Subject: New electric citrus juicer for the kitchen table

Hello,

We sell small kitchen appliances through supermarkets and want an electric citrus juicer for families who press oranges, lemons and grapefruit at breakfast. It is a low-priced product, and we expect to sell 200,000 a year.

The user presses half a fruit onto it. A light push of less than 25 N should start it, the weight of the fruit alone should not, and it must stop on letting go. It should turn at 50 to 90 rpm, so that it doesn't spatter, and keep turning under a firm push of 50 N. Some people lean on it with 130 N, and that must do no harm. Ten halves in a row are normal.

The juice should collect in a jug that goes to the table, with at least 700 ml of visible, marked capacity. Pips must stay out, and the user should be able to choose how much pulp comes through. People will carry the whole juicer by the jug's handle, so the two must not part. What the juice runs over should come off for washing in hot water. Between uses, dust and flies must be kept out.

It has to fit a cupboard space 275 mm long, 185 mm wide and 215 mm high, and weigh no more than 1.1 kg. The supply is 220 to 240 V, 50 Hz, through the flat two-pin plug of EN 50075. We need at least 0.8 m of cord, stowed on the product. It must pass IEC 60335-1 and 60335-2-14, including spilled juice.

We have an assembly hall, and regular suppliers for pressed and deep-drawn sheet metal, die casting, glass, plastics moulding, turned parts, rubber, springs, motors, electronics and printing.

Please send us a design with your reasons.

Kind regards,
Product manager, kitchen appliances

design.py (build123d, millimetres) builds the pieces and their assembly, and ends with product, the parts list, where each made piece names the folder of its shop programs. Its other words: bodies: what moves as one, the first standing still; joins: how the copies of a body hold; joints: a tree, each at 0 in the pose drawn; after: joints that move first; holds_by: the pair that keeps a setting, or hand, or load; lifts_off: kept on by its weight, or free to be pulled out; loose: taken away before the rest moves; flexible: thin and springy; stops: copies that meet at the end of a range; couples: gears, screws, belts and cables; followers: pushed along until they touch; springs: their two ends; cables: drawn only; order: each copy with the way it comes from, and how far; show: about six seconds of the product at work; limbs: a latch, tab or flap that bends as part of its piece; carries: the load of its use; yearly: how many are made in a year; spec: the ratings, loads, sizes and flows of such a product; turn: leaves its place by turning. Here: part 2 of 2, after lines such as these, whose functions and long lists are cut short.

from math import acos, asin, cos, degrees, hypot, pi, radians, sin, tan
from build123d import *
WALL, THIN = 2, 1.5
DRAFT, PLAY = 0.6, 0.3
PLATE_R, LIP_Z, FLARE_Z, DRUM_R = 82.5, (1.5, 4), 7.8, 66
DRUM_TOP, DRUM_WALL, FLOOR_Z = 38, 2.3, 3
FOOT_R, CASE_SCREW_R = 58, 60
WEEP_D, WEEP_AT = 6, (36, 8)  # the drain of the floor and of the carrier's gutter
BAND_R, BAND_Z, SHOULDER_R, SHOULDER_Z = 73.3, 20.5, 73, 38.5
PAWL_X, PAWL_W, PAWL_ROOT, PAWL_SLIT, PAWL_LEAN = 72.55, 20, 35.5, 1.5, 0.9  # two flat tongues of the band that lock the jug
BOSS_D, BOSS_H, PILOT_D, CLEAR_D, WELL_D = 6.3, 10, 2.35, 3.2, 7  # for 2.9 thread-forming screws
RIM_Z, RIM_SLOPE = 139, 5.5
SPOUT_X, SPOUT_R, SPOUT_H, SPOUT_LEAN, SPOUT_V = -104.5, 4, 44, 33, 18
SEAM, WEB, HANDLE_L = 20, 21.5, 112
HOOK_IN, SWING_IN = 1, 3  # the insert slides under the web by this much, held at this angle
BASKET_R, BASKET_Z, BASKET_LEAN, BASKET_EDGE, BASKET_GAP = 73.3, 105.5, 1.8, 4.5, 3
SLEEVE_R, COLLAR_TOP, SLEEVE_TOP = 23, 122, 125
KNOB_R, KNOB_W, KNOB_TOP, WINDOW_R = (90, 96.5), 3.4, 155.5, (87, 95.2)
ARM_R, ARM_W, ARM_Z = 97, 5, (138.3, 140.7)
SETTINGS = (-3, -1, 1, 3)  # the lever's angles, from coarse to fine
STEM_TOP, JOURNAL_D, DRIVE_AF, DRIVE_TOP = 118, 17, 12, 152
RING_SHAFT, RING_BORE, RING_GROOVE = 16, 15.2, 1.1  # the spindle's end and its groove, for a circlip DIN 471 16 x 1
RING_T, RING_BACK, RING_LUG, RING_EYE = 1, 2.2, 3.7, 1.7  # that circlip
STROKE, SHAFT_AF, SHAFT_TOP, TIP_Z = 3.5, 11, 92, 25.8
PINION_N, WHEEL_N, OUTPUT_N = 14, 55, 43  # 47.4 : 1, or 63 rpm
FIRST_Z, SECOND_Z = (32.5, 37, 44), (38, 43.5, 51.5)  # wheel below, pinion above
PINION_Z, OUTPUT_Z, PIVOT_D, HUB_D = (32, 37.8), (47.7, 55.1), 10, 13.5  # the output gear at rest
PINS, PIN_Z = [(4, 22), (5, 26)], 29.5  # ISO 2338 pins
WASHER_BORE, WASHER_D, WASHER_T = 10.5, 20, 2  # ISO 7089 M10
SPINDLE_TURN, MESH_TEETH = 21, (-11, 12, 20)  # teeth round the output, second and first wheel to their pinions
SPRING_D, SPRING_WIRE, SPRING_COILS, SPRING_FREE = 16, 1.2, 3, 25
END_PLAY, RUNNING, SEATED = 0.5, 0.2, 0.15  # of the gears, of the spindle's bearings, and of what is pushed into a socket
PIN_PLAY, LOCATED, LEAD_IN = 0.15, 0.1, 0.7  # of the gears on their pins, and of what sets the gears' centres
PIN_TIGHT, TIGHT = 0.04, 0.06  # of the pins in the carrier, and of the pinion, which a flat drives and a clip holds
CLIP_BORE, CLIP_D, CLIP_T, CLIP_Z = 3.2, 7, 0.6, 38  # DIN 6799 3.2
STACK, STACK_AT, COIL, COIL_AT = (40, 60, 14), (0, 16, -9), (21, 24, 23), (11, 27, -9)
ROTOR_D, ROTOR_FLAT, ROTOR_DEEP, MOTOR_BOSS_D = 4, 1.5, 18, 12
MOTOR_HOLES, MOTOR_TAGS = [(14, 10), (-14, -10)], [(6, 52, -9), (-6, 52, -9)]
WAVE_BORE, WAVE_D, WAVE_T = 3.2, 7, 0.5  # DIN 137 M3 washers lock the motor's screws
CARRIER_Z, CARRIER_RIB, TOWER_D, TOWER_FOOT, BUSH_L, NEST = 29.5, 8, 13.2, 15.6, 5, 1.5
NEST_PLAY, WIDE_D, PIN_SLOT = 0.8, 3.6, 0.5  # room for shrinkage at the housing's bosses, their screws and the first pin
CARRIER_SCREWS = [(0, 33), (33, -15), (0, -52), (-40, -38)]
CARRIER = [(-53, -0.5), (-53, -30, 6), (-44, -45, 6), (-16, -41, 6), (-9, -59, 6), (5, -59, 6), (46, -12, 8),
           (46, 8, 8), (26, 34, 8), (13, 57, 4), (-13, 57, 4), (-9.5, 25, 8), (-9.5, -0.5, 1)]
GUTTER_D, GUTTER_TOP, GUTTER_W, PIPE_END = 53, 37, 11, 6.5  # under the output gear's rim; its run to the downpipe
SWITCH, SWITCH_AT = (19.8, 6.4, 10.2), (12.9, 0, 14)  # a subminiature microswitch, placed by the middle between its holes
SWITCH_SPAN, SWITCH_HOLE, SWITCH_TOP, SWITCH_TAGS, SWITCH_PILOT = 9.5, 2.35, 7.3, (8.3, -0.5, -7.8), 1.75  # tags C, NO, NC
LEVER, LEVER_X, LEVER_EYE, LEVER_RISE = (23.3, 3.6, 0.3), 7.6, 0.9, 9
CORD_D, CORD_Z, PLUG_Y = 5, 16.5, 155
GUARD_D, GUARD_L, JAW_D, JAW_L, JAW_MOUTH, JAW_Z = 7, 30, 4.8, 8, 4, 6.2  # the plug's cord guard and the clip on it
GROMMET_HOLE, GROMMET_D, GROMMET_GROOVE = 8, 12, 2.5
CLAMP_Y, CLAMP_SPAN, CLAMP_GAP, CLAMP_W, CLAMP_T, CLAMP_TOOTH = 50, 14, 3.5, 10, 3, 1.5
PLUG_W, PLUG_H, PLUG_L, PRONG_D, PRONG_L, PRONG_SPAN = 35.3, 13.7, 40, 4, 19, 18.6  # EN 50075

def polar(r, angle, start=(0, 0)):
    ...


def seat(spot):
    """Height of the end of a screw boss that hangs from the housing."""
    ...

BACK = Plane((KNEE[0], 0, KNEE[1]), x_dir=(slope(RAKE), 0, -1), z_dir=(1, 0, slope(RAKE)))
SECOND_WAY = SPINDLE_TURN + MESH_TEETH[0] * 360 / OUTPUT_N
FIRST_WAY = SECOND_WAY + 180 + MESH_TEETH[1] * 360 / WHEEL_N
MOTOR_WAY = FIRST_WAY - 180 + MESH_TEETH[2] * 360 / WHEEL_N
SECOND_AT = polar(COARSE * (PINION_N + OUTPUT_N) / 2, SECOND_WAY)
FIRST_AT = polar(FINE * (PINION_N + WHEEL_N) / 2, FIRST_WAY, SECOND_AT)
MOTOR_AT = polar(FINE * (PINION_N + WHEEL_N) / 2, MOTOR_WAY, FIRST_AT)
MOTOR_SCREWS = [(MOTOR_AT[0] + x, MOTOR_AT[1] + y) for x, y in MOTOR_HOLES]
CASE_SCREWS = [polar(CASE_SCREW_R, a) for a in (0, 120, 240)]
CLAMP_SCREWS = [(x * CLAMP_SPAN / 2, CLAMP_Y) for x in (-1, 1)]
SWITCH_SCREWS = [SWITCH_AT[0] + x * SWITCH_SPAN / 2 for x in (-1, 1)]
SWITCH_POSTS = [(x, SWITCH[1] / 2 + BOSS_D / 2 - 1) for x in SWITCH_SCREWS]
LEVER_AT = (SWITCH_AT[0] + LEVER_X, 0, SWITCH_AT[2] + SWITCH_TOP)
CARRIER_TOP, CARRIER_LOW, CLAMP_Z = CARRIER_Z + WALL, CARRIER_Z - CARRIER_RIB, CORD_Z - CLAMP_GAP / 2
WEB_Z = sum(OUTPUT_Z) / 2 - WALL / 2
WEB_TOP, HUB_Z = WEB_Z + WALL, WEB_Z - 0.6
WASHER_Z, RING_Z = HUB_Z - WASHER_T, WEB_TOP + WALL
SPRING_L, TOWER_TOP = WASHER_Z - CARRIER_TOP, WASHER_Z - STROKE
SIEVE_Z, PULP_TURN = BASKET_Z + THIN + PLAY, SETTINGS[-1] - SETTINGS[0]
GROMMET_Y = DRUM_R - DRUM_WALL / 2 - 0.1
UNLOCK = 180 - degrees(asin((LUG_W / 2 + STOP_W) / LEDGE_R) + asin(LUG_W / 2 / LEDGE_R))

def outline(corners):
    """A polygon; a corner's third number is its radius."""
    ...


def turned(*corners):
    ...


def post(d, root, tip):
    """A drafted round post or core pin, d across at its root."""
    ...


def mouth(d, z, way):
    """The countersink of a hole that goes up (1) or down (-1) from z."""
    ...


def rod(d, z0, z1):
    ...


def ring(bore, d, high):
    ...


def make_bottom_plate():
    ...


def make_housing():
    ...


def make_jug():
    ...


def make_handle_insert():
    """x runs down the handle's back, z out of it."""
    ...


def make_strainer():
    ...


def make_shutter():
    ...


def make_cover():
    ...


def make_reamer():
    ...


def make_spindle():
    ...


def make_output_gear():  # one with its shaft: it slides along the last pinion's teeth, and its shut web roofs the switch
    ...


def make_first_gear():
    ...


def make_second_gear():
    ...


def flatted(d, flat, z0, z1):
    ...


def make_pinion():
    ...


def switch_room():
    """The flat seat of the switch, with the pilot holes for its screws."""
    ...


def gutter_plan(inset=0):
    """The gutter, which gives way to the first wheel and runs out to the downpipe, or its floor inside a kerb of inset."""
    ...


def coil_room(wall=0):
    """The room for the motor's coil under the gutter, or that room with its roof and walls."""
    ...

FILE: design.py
def make_carrier():
    side, front = CARRIER_SCREWS[1:3]
    ribs = [((0, CLAMP_Y - CLAMP_W / 2), front), ((0, WALL / 2 - TOWER_FOOT / 2), side), (side, front)]
    with BuildPart() as carrier:
        with BuildSketch(Plane.XY.offset(CARRIER_Z)):
            add([outline(CARRIER), gutter_plan()])
        extrude(amount=WALL)
        with BuildSketch(Plane.XY.offset(CARRIER_TOP)):  # the gutter, and a kerb along the plate's edge before the coils
            add(gutter_plan())
            with Locations(CARRIER[0]):
                Rectangle(-CARRIER[0][0], THIN, align=(Align.MIN, Align.MAX))
        extrude(amount=GUTTER_TOP - CARRIER_TOP, taper=DRAFT)
        with BuildPart(mode=Mode.SUBTRACT):  # its floor steps up as the coil's roof
            with BuildSketch(Plane.XY.offset(CARRIER_TOP)):
                add(gutter_plan(THIN))
            extrude(amount=GUTTER_TOP + 1 - CARRIER_TOP, taper=-DRAFT)
            add(coil_room(THIN), mode=Mode.SUBTRACT)
            with Locations(MOTOR_SCREWS[0]):
                add(rod(WAVE_D + PLAY, CARRIER_TOP, GUTTER_TOP))
        add(coil_room(), mode=Mode.SUBTRACT)
        with Locations(WEEP_AT):  # the downpipe ends over the drain in the floor
            add(post(WEEP_D + 2 * THIN, CARRIER_Z, PIPE_END))
            add(post(WEEP_D, CARRIER_TOP, PIPE_END), mode=Mode.SUBTRACT)
        for ends in ribs:
            with BuildSketch(Plane.XY.offset(CARRIER_Z)):
                SlotArc(Edge.make_line(*ends), WALL)
            extrude(amount=-CARRIER_RIB, taper=DRAFT)
        # The tower stands inside the spring: its top bears the pivot close under the wheel, and the washer lands on it
        add([post(TOWER_D, CARRIER_TOP, TOWER_TOP), post(TOWER_FOOT, CARRIER_Z, CARRIER_LOW)])
        add([post(TOWER_FOOT - 2 * WALL, CARRIER_LOW, CARRIER_Z), post(PIVOT_D + RUNNING, HUB_Z - STROKE, CARRIER_Z)], mode=Mode.SUBTRACT)
        with BuildSketch(Plane.XY.offset(CARRIER_LOW)):  # a gap for the switch's lever
            Rectangle(TOWER_FOOT, LEVER[1] + 1, align=(Align.MIN, Align.CENTER))
        extrude(amount=TIP_Z - CARRIER_LOW, taper=DRAFT, mode=Mode.SUBTRACT)
        for spot in CARRIER_SCREWS:  # wells in whose ends the housing's bosses nest with play
            with Locations(spot):
                add([post(WELL_D + 2 * THIN + 0.2, CARRIER_TOP, seat(spot) + NEST), post(WELL_D + 2 * THIN + 0.2, CARRIER_Z, CARRIER_LOW)])
                add([post(WELL_D, CARRIER_LOW, seat(spot) - WALL), rod(WIDE_D, seat(spot) - WALL, seat(spot))], mode=Mode.SUBTRACT)
                add([post(BOSS_D + NEST_PLAY, seat(spot) + BOSS_H + 3, seat(spot)), mouth(BOSS_D + PLAY, seat(spot) + NEST, -1)], mode=Mode.SUBTRACT)
        for spot, (d, _), top in zip((FIRST_AT, SECOND_AT), PINS, (FIRST_Z[1] - WALL, SECOND_Z[0])):
            with Locations(spot):
                add([post(d + 3, CARRIER_TOP, top), post(d + 3, CARRIER_Z, PIN_Z - THIN)])
                add(rod(d - PIN_TIGHT, PIN_Z, top), mode=Mode.SUBTRACT)
        with Locations(*SWITCH_POSTS):
            add(post(BOSS_D, CARRIER_Z, SWITCH_AT[2] - 2.7))
            add(post(2.6, CARRIER_TOP, SWITCH_AT[2] + 3), mode=Mode.SUBTRACT)
        add(switch_room(), mode=Mode.SUBTRACT)
        with BuildSketch(Plane.XY.offset(CARRIER_Z)):  # the cord's saddle, a ring that the cord crosses twice
            with Locations((0, CLAMP_Y)):
                SlotOverall(CLAMP_SPAN + THIN, CLAMP_W)
                SlotOverall(CLAMP_SPAN - THIN, CLAMP_W - 2 * THIN, mode=Mode.SUBTRACT)
        extrude(amount=CLAMP_Z + CLAMP_GAP - CARRIER_Z, taper=DRAFT)
        with Locations(*CLAMP_SCREWS):  # cored from both ends
            add(post(BOSS_D, CARRIER_Z, CLAMP_Z))
            add([post(PILOT_D, CLAMP_Z, CLAMP_Z + BOSS_H), post(CLEAR_D, CARRIER_TOP, CLAMP_Z + BOSS_H)], mode=Mode.SUBTRACT)
        with BuildSketch(Plane.XY.offset(CARRIER_Z)):
            with Locations(MOTOR_AT):
                Circle((MOTOR_BOSS_D + LOCATED) / 2)
            with Locations(*MOTOR_SCREWS):
                Circle(3.4 / 2)
        extrude(amount=WALL, mode=Mode.SUBTRACT)
    return carrier.part

def make_cord_clamp():
    with BuildPart() as clamp:
        with BuildSketch():
            SlotCenterToCenter(CLAMP_SPAN, CLAMP_W)
            with GridLocations(CLAMP_SPAN, 0, 2, 1):
                Circle(CLEAR_D / 2, mode=Mode.SUBTRACT)
        extrude(amount=-CLAMP_T)
        with BuildSketch():  # a tooth that kinks the cord into the saddle's ring
            RectangleRounded(CLAMP_SPAN - BOSS_D - 0.5, WALL, 0.5)
        extrude(amount=CLAMP_TOOTH, taper=10)
    return clamp.part


def make_switch():
    with BuildPart() as switch:
        with Locations((0, 0, SWITCH_TOP)):
            Box(*SWITCH, align=(Align.CENTER, Align.CENTER, Align.MAX))
        with Locations(*[(x, 0, SWITCH_TOP - SWITCH[2]) for x in SWITCH_TAGS]):
            Box(0.5, 3.2, 3.2, align=(Align.CENTER, Align.CENTER, Align.MAX))
        with GridLocations(SWITCH_SPAN, 0, 2, 1):
            Cylinder(SWITCH_HOLE / 2, SWITCH[1], rotation=(90, 0, 0), mode=Mode.SUBTRACT)
        with Locations((LEVER_X, 0, SWITCH_TOP)):
            Cylinder(LEVER_EYE + 0.05, LEVER[1] + 0.2, rotation=(90, 0, 0), mode=Mode.SUBTRACT)
    return switch.part


def make_switch_lever():
    with BuildPart() as lever:
        Cylinder(LEVER_EYE, LEVER[1], rotation=(90, 0, 0))
        with Locations((0, 0, LEVER_EYE)):
            Box(*LEVER, align=(Align.MAX, Align.CENTER, Align.MAX))
    return lever.part


def make_spring():  # the room that its coils fill
    return ring(SPRING_D - 2 * SPRING_WIRE, SPRING_D, SPRING_L)


def make_motor():  # a U-shaped stator with two coils
    with BuildPart() as motor:
        with Locations(COIL_AT):
            Box(*COIL)
        fillet(motor.edges().filter_by(Axis.Y), 3)
        mirror(about=Plane.YZ)
        with Locations(STACK_AT):
            Box(*STACK)
        with BuildSketch():
            SlotArc(Edge.make_line(*MOTOR_HOLES), 7.5)
            Circle(10)
        extrude(amount=-2)
        add([rod(MOTOR_BOSS_D, 0, 2), rod(20, -ROTOR_DEEP - 2, -ROTOR_DEEP + 2)])
        with Locations(*MOTOR_TAGS):
            Box(4.8, 6, 0.8, align=(Align.CENTER, Align.MAX, Align.CENTER))
        with Locations(*MOTOR_HOLES):
            add(rod(3, -7, 0), mode=Mode.SUBTRACT)
        add(rod(ROTOR_D + 0.05, -ROTOR_DEEP, 2), mode=Mode.SUBTRACT)
    return motor.part


def make_motor_shaft():
    with BuildPart() as shaft:
        add(rod(ROTOR_D, CARRIER_Z - ROTOR_DEEP, PINION_Z[0]))
        add(flatted(ROTOR_D, ROTOR_FLAT, PINION_Z[0], CLIP_Z + 2))
        with Locations((0, 0, CLIP_Z)):
            add(ring(CLIP_BORE, CLIP_D, CLIP_T + 0.05), mode=Mode.SUBTRACT)
    return shaft.part


def make_clip():
    with BuildPart() as clip:
        add(ring(CLIP_BORE, CLIP_D, CLIP_T))
        Box(CLIP_D, 2.8, 2, align=(Align.MIN, Align.CENTER, Align.CENTER), mode=Mode.SUBTRACT)
    return clip.part


def make_circlip():
    r = RING_BORE / 2
    with BuildPart() as circlip:
        with BuildSketch():
            with Locations((-0.4, 0)):  # widest at its back
                Circle(r + RING_BACK - 0.4)
            RectangleRounded(r + RING_LUG, 8, 1, align=(Align.MIN, Align.CENTER))
            Circle(r, mode=Mode.SUBTRACT)
            Rectangle(RING_BORE, 1.5, align=(Align.MIN, Align.CENTER), mode=Mode.SUBTRACT)
            with Locations((r + RING_LUG / 2, 0)), GridLocations(0, 4.8, 1, 2):
                Circle(RING_EYE / 2, mode=Mode.SUBTRACT)
        extrude(amount=RING_T)
    return circlip.part


def make_grommet():
    side = [(CORD_D / 2, GROMMET_GROOVE / 2 + THIN), (GROMMET_D / 2, GROMMET_GROOVE / 2 + THIN, 1), (GROMMET_D / 2, GROMMET_GROOVE / 2),
            (GROMMET_HOLE / 2, GROMMET_GROOVE / 2)]
    return turned(*side, *[(r, -z, *radius) for r, z, *radius in side[::-1]])


def make_plug():
    w, h = PLUG_W / 2, PLUG_H / 2
    with BuildPart() as plug:
        with BuildSketch(Plane.XZ):
            Polygon((w, 0), (w - h, h), (h - w, h), (-w, 0), (h - w, -h), (w - h, -h), align=None)
        extrude(amount=-PLUG_L)
        with BuildSketch():
            Polygon((0, 0), (4.5, 0), (7, 10), (w + 1, 22), (w + 1, PLUG_L), (0, PLUG_L), align=None)
            mirror(about=Plane.YZ)
        extrude(amount=PLUG_H, both=True, mode=Mode.INTERSECT)
        with BuildSketch(Plane.XZ.offset(-PLUG_L)):
            with GridLocations(PRONG_SPAN, 0, 2, 1):
                Circle(PRONG_D / 2)
        extrude(amount=-PRONG_L)
        with BuildSketch(Plane.XZ.offset(-1)):  # the cord's guard
            Circle(GUARD_D / 2)
        extrude(amount=GUARD_L + 1)
        with BuildSketch(Plane.XZ.offset(GUARD_L - JAW_L)):  # its clip, which snaps onto the wound cord
            with Locations((0, JAW_Z)):
                Circle(JAW_D / 2 + THIN)
                Circle(JAW_D / 2, mode=Mode.SUBTRACT)
                Rectangle(JAW_MOUTH, JAW_D, align=(Align.CENTER, Align.MIN), mode=Mode.SUBTRACT)
        extrude(amount=JAW_L)
    return plug.part


def make_screw(length, d=2.9, tip=0.6, point=2.3, head=(5.5, 2.4)):
    r, high = head[0] / 2, head[1]
    return turned((0, -length), (tip / 2, -length), (d / 2, point - length), (d / 2, 0), (r, 0), (r, 0.58 * high), (0.66 * r, high), (0, high))


def make_pin(d, length):
    return turned((0, 0), (0.4 * d, 0), (d / 2, 0.1 * d), (d / 2, length - 0.1 * d), (0.4 * d, length), (0, length))


def make_foot():
    return turned((0, -3), (4.2, -3), (5, 0), (0, 0))

if __name__ == "__main__":
    turn, rotor, flip = Rot(0, 0, SPINDLE_TURN), Pos(*MOTOR_AT) * Rot(0, 0, MOTOR_WAY - 180), Rot(180, 0, 0)
    screw, motor_screw, wave_washer, foot = make_screw(9.5), make_screw(6, 3, 2.3, 0.4), ring(WAVE_BORE, WAVE_D, WAVE_T), make_foot()
    switch_screw = make_screw(13, 2.2, 0.4, 1.8, (4.2, 1.8))
    assembly = Compound(children=[
        Location() * make_bottom_plate(),  # Bottom plate-1
        Location() * make_housing(),  # Housing-1
        Location() * make_jug(),  # Jug-1
        BACK.location * make_handle_insert(),  # Handle insert-1
        Location() * make_strainer(),  # Strainer-1
        Location() * make_shutter(),  # Shutter-1
        Location() * make_cover(),  # Cover-1
        turn * make_reamer(),  # Reamer-1
        turn * make_spindle(),  # Spindle-1
        Pos(0, 0, RING_Z) * make_circlip(),  # Circlip-1
        turn * make_output_gear(),  # Output gear-1
        Pos(*SECOND_AT) * Rot(0, 0, SECOND_WAY + 180) * make_second_gear(),  # Second gear-1
        Pos(*FIRST_AT) * Rot(0, 0, FIRST_WAY - 180) * make_first_gear(),  # First gear-1
        rotor * make_pinion(),  # Pinion-1
        Location() * make_carrier(),  # Carrier-1
        Pos(*SWITCH_AT) * make_switch(),  # Switch-1
        Pos(*LEVER_AT) * Rot(0, LEVER_RISE, 0) * make_switch_lever(),  # Switch lever-1
        Pos(0, CLAMP_Y, CLAMP_Z) * make_cord_clamp(),  # Cord clamp-1
        Pos(0, 0, CARRIER_TOP) * make_spring(),  # Spring-1
        Pos(*MOTOR_AT, CARRIER_Z) * make_motor(),  # Motor-1
        rotor * make_motor_shaft(),  # Motor shaft-1
        rotor * Pos(0, 0, CLIP_Z) * make_clip(),  # Clip-1
        Pos(*FIRST_AT, PIN_Z) * make_pin(*PINS[0]),  # First pin-1
        Pos(*SECOND_AT, PIN_Z) * make_pin(*PINS[1]),  # Second pin-1
        Pos(0, 0, WASHER_Z) * ring(WASHER_BORE, WASHER_D, WASHER_T),  # Thrust washer-1
        Pos(0, PLUG_Y, PLUG_H / 2) * make_plug(),  # Plug-1
        Pos(0, GROMMET_Y, CORD_Z) * Rot(90, 0, 0) * make_grommet(),  # Grommet-1
        *[Pos(*spot, CARRIER_TOP) * wave_washer for spot in MOTOR_SCREWS],  # Wave washer
        *[Pos(*spot, CARRIER_TOP + WAVE_T) * motor_screw for spot in MOTOR_SCREWS],  # Motor screw
        *[Pos(*spot, seat(spot) - WALL) * flip * screw for spot in CARRIER_SCREWS + CASE_SCREWS],  # Screw
        *[Pos(*spot, CLAMP_Z - CLAMP_T) * flip * screw for spot in CLAMP_SCREWS],  # Screw
        *[Pos(x, -SWITCH[1] / 2, SWITCH_AT[2]) * Rot(90, 0, 0) * switch_screw for x in SWITCH_SCREWS],  # Switch screw
        *[Pos(*polar(FOOT_R, a), FLOOR_Z) * foot for a in range(45, 360, 90)],  # Foot
    ])


def put(names, way, travel):
    return {"put": names, "from": way, "travel": travel}


def copies(name, first, last):
    return [f"{name}-{k}" for k in range(first, last + 1)]


def wire(d, colour, *points):
    return {"d": d, "finish": colour + " plastic", "through": [["frame", at, way] for at, way in points]}


FORK = [0, CLAMP_Y - 12, CORD_Z]  # where the cord's sheath ends
COMMON, MAKER = [[SWITCH_AT[0] + x, 1.6, SWITCH_AT[2] - 4.7] for x in SWITCH_TAGS[:2]]
TAGS = [[MOTOR_AT[0] + x, MOTOR_AT[1] + y, CARRIER_Z + z] for x, y, z in MOTOR_TAGS]
PAWLS = {"right pawl": 1, "left pawl": -1}
WHITE, GREEN, UP, DOWN = "#eeeeee plastic", "#3d7040 plastic", [0, 0, 1], [0, 0, -1]
MOTOR = "synchronous motor 230 V 50 Hz 40 W input, 0.04 Nm at 3000 rpm, with thermal protector 110 C and thermal fuse"
MICROSWITCH = "snap-action microswitch 5 A 250 V with silver contacts, hinge lever: trips after 2.2 mm, 1.5 mm of overtravel"
MADE = {
    "Bottom plate": ("ABS V0", GREEN), "Housing": ("ABS V0", WHITE), "Jug": ("SAN", "clear"), "Handle insert": ("ABS", WHITE),
    "Strainer": ("PP", WHITE), "Shutter": ("PP", WHITE), "Cover": ("SAN", "clear"), "Reamer": ("PP", GREEN),
    "Spindle": ("acetal (POM)", WHITE), "Output gear": ("acetal (POM)", WHITE),
    "Second gear": ("PA6", "#e6dfc8 plastic"), "First gear": ("acetal (POM)", WHITE), "Pinion": ("PA6", "#e6dfc8 plastic"),
    "Carrier": ("PBT-GF30 V0", "#b9b48e plastic"), "Cord clamp": ("PA6-GF30 V0", "black plastic"),
    "Spring": ("stainless steel 304", "stainless steel"),
}
product = {
    "name": "Electric citrus juicer",
    "yearly": 200000,

    "pieces": {
        **{name: {"folder": name.lower().replace(" ", "_"), "material": material, "finish": finish} for name, (material, finish) in MADE.items()},
        "Motor": {"bought": MOTOR, "finish": "steel", "material": "steel", "grams": 260,
                  "threads": [{"male": False, "d": 3, "pitch": 0.5, "from": [x, y, 0], "to": [x, y, -7]} for x, y in MOTOR_HOLES]},
        "Motor shaft": {"bought": MOTOR, "finish": "steel", "material": "steel"},
        "Switch": {"bought": MICROSWITCH, "finish": "black plastic", "material": "PBT-GF30 V0", "grams": 2},
        "Switch lever": {"bought": MICROSWITCH, "finish": "stainless steel", "material": "stainless spring steel 301"},
        "First pin": {"bought": "ISO2338 4x22"},
        "Second pin": {"bought": "ISO2338 5x26"},
        "Thrust washer": {"bought": "ISO7089 M10"},
        "Plug": {"bought": "mains plug EN 50075 250 V 2.5 A, with a clip on its cord guard, on 1 m of round cord H03VV-F 2 x 0.5", "finish": "white plastic", "material": "PVC", "grams": 46},
        "Grommet": {"bought": "rubber grommet, bore 5, panel hole 8, groove 2.5", "finish": "black rubber", "material": "rubber"},
        "Clip": {"bought": "DIN6799 3.2"},
        "Circlip": {"bought": "circlip DIN 471 16 x 1, stainless", "finish": "stainless steel", "material": "stainless spring steel 301", "flexible": True},
        "Wave washer": {"bought": "DIN137 M3"},
        "Motor screw": {"bought": "ISO7045 M3x6"},
        "Screw": {"bought": "TAPPING 2.9x9.5"},
        "Switch screw": {"bought": "TAPPING 2.2x13"},
        "Foot": {"bought": "FOOT 10x3"},
    },
    "bodies": {
        "frame": ["Bottom plate-1"],
        "rotor": ["Motor shaft-1", "Pinion-1", "Clip-1"],
        "first gear": ["First gear-1"],
        "second gear": ["Second gear-1"],
        "spindle": ["Output gear-1", "Thrust washer-1", "Spindle-1", "Circlip-1"],  # the washer rides on the spring and needn't turn
        "reamer": ["Reamer-1"],
        "switch lever": ["Switch lever-1"],
        "jug": ["Jug-1", "Handle insert-1", "Strainer-1"],
        "shutter": ["Shutter-1"],
        "cover": ["Cover-1"],
    },
    "joins": [["Pinion-1", "Motor shaft-1", "press"], ["Clip-1", "Motor shaft-1", "snap"], ["Circlip-1", "Spindle-1", "snap"],
              ["First pin-1", "Carrier-1", "press"], ["Second pin-1", "Carrier-1", "press"],
              ["Handle insert-1", "Jug-1", "snap"], ["Strainer-1", "Jug-1", "rests"],
              ["Shutter-1", "Strainer-1", "snap"],
              *[[f"Foot-{k}", "Bottom plate-1", "glue"] for k in range(1, 5)]],
    "joints": [
        {"name": "motor", "type": "hinge", "on": "frame", "moves": "rotor", "at": [*MOTOR_AT, CARRIER_Z], "axis": UP},
        {"name": "first", "type": "hinge", "on": "frame", "moves": "first gear", "at": [*FIRST_AT, FIRST_Z[1]], "axis": UP},
        {"name": "second", "type": "hinge", "on": "frame", "moves": "second gear", "at": [*SECOND_AT, SECOND_Z[1]], "axis": UP},
        {"name": "output", "type": "turn-slide", "on": "frame", "moves": "spindle", "at": [0, 0, WEB_Z], "axis": DOWN, "range": {"slide": [0, STROKE]}},
        {"name": "switch", "type": "hinge", "on": "frame", "moves": "switch lever", "at": LEVER_AT, "axis": [0, -1, 0], "range": [0, LEVER_RISE + 1]},
        {"name": "reamer", "type": "slide", "on": "spindle", "moves": "reamer", "at": [0, 0, STEM_TOP], "axis": UP, "range": [0, 30], "lifts_off": True},
        {"name": "bayonet", "type": "turn-slide", "on": "frame", "moves": "jug", "at": [0, 0, SHOULDER_Z], "axis": UP, "lifts_off": True,
         "range": {"turn": [0, UNLOCK], "slide": [0, 15]}, "after": {"bayonet.turn": 90, "reamer": 30}, "holds_by": ["Jug-1", "Housing-1"]},
        {"name": "pulp", "type": "hinge", "on": "jug", "moves": "shutter", "at": [0, 0, COLLAR_TOP], "axis": UP,
         "range": [0, PULP_TURN], "holds_by": ["Shutter-1", "Strainer-1"]},
        {"name": "lid", "type": "slide", "on": "jug", "moves": "cover", "at": [0, 0, RIM_Z], "axis": UP, "range": [0, 70], "loose": True},
    ],
    "stops": [{"joint": "output.slide", "at": 0, "between": ["Circlip-1", "Housing-1"]},
              {"joint": "output.slide", "at": STROKE, "between": ["Thrust washer-1", "Carrier-1"]},
              {"joint": "reamer", "at": 0, "between": ["Reamer-1", "Spindle-1"]},
              *[{"joint": "bayonet.turn", "at": a, "between": ["Jug-1", "Housing-1"]} for a in (0, UNLOCK)],
              {"joint": "bayonet.slide", "at": 0, "between": ["Jug-1", "Housing-1"]},
              *[{"joint": "pulp", "at": a, "between": ["lever", "Strainer-1"]} for a in (0, PULP_TURN)]],
    "couples": [{"follows": "first", "drive": "motor", "ratio": -PINION_N / WHEEL_N, "between": ["First gear-1", "Pinion-1"]},
                {"follows": "second", "drive": "first", "ratio": -PINION_N / WHEEL_N, "between": ["Second gear-1", "First gear-1"]},
                {"follows": "output.turn", "drive": "second", "ratio": PINION_N / OUTPUT_N, "between": ["Output gear-1", "Second gear-1"]}],
    "limbs": [*[{"name": name, "of": "Housing-1", "at": [x * (PAWL_X - 1), 0, PAWL_ROOT], "axis": [0, x, 0], "range": [0, 5.2],
                 "box": [[x * BAND_R - 4, -PAWL_W / 2 - 0.5, BAND_Z - 1], [x * BAND_R + 4, PAWL_W / 2 + 0.5, PAWL_ROOT - 0.1]]} for name, x in PAWLS.items()],
              {"name": "lever", "of": "Shutter-1", "box": [[BASKET_R + 1.3, -12, ARM_Z[0] - 1], [100, 2, KNOB_TOP + 1]],
               "at": [*polar(BASKET_R + 1.3, SETTINGS[0]), sum(ARM_Z) / 2], "axis": [*polar(1, SETTINGS[0] - 90), 0], "range": [0, 6.5]}],
    "followers": [{"joint": "switch", "between": ["Switch lever-1", "Output gear-1"], "toward": -1},
                  *[{"joint": name, "between": [name, "Jug-1"], "toward": -1} for name in PAWLS],
                  {"joint": "lever", "between": ["lever", "Strainer-1"], "toward": -1}],
    "springs": [{"copy": "Spring-1", "from": ["frame", [0, 0, CARRIER_TOP]], "to": ["spindle", [0, 0, WASHER_Z]]}],
    "cables": [
        wire(CORD_D, "white", ([0, PLUG_Y - GUARD_L, PLUG_H / 2], [0, -1, 0]), ([0, DRUM_R + 8, CORD_Z], [0, -1, 0]), (FORK, [0, -1, 0])),
        wire(1.8, "brown", (FORK, [0.5, -1, 0]), ([12, 27, 13], [1, -1, -0.3]), ([22, 12, 9.3], [0, -1, 0]), (COMMON, [0, -1, 0])),
        wire(1.8, "blue", (FORK, [-0.5, -1, 0]), ([-8, 37, 17], [-1, 0.6, 0]), ([-20, 43, 19], [-1, 0, 0.2]), (TAGS[0], [0, -1, 0])),
        wire(1.8, "red", (MAKER, [0, 1, 0]), ([9, 16, 9], [-0.5, 1, 0]), ([-7, 35, 10], [-1, 1, 0]), ([-30, 42, 14], [-1, 0, 0.5]),
             (TAGS[1], [0, -1, 0.3])),
    ],
    "order": [
        {"group": "motor", "steps": [{"put": ["Motor-1", "Motor shaft-1"]}, put(["Pinion-1"], UP, 12), put(["Clip-1"], [*polar(1, MOTOR_WAY), 0], 10)]},
        {"put": ["Carrier-1"]},
        put(["@motor"], DOWN, 30),
        put(copies("Wave washer", 1, 2), UP, 10),
        put(copies("Motor screw", 1, 2), UP, 25),
        put(["Switch-1", "Switch lever-1"], DOWN, 20),
        put(copies("Switch screw", 1, 2), [0, -1, 0], 20),
        put(["First pin-1", "Second pin-1"], UP, 30),
        put(["First gear-1"], UP, 30),
        put(["Second gear-1"], UP, 30),
        put(["Spring-1"], UP, 30),
        put(["Thrust washer-1"], UP, 15),
        put(["Output gear-1"], UP, 35),
        {"group": "housing", "steps": [{"put": ["Housing-1"]}, put(["Spindle-1"], UP, 45), put(["Circlip-1"], DOWN, 40)]},
        put(["@housing"], UP, 75),
        put(copies("Screw", 1, 4), DOWN, 45),
        put(["Grommet-1", "Plug-1"], DOWN, 20),  # both come on the cord, which is wired at this step
        put(["Cord clamp-1"], DOWN, 15),  # it kinks the cord, and squeezes it from CORD_D to CLAMP_GAP
        put(copies("Screw", 8, 9), DOWN, 20),
        put(["Bottom plate-1"], DOWN, 45),
        put(copies("Screw", 5, 7), DOWN, 45),
        put(copies("Foot", 1, 4), DOWN, 10),
        {"group": "jug", "steps": [  # the insert's upper barb is hooked under the web first, so that only the lower one snaps
            {"put": ["Jug-1"]},
            {"put": ["Handle insert-1"], "path": [list(BACK.x_dir * HOOK_IN), list(BACK.z_dir * 15)],
             "turn": {"at": list(BACK.from_local_coords((SEAM + PLAY, 0, 0))), "axis": [0, -1, 0], "angle": SWING_IN}}]},
        {**put(["@jug"], UP, 140), "turn": {"at": [0, 0, 0], "axis": UP, "angle": 90}},
        {"group": "basket", "steps": [{"put": ["Strainer-1"]}, put(["Shutter-1"], DOWN, 55)]},
        put(["@basket"], UP, 50),
        put(["Reamer-1"], UP, 45),
        put(["Cover-1"], UP, 55),
    ],
    # The motor takes either way by chance at each start, and turns back when it is stalled
    "show": [{"move": {"lid": 70}, "seconds": 0.7}, {"move": {"pulp": 4}, "seconds": 0.5}, {"move": {"output.slide": STROKE}, "seconds": 0.4},
             {"move": {"motor": 27000}, "seconds": 1.5, "steady": True}, {"move": {"motor": 0}, "seconds": 1.5, "steady": True},
             {"move": {"output.slide": 0}, "seconds": 0.4}, {"move": {"lid": 0}, "seconds": 0.7}],
    "carries": [{"on": ["Reamer-1"], "newtons": 150}],
    "spec": {"volts": 230, "watts": 40, "size": [250, None, 195], "grams": 930,
             "work": [{"drive": "motor", "by": "motor", "out": "output.turn", "newtons": 1000, "rated": 40}],
             "loads": [{"joint": "output.turn", "newton_metres": 1.4}],
             "flows": [{"of": "juice", "bar": 0, "in": [0, -50, RIM_Z - 10], "out": [SPOUT_X + 10, 0, RIM_Z - 12], "bore": 1.5}]},
}
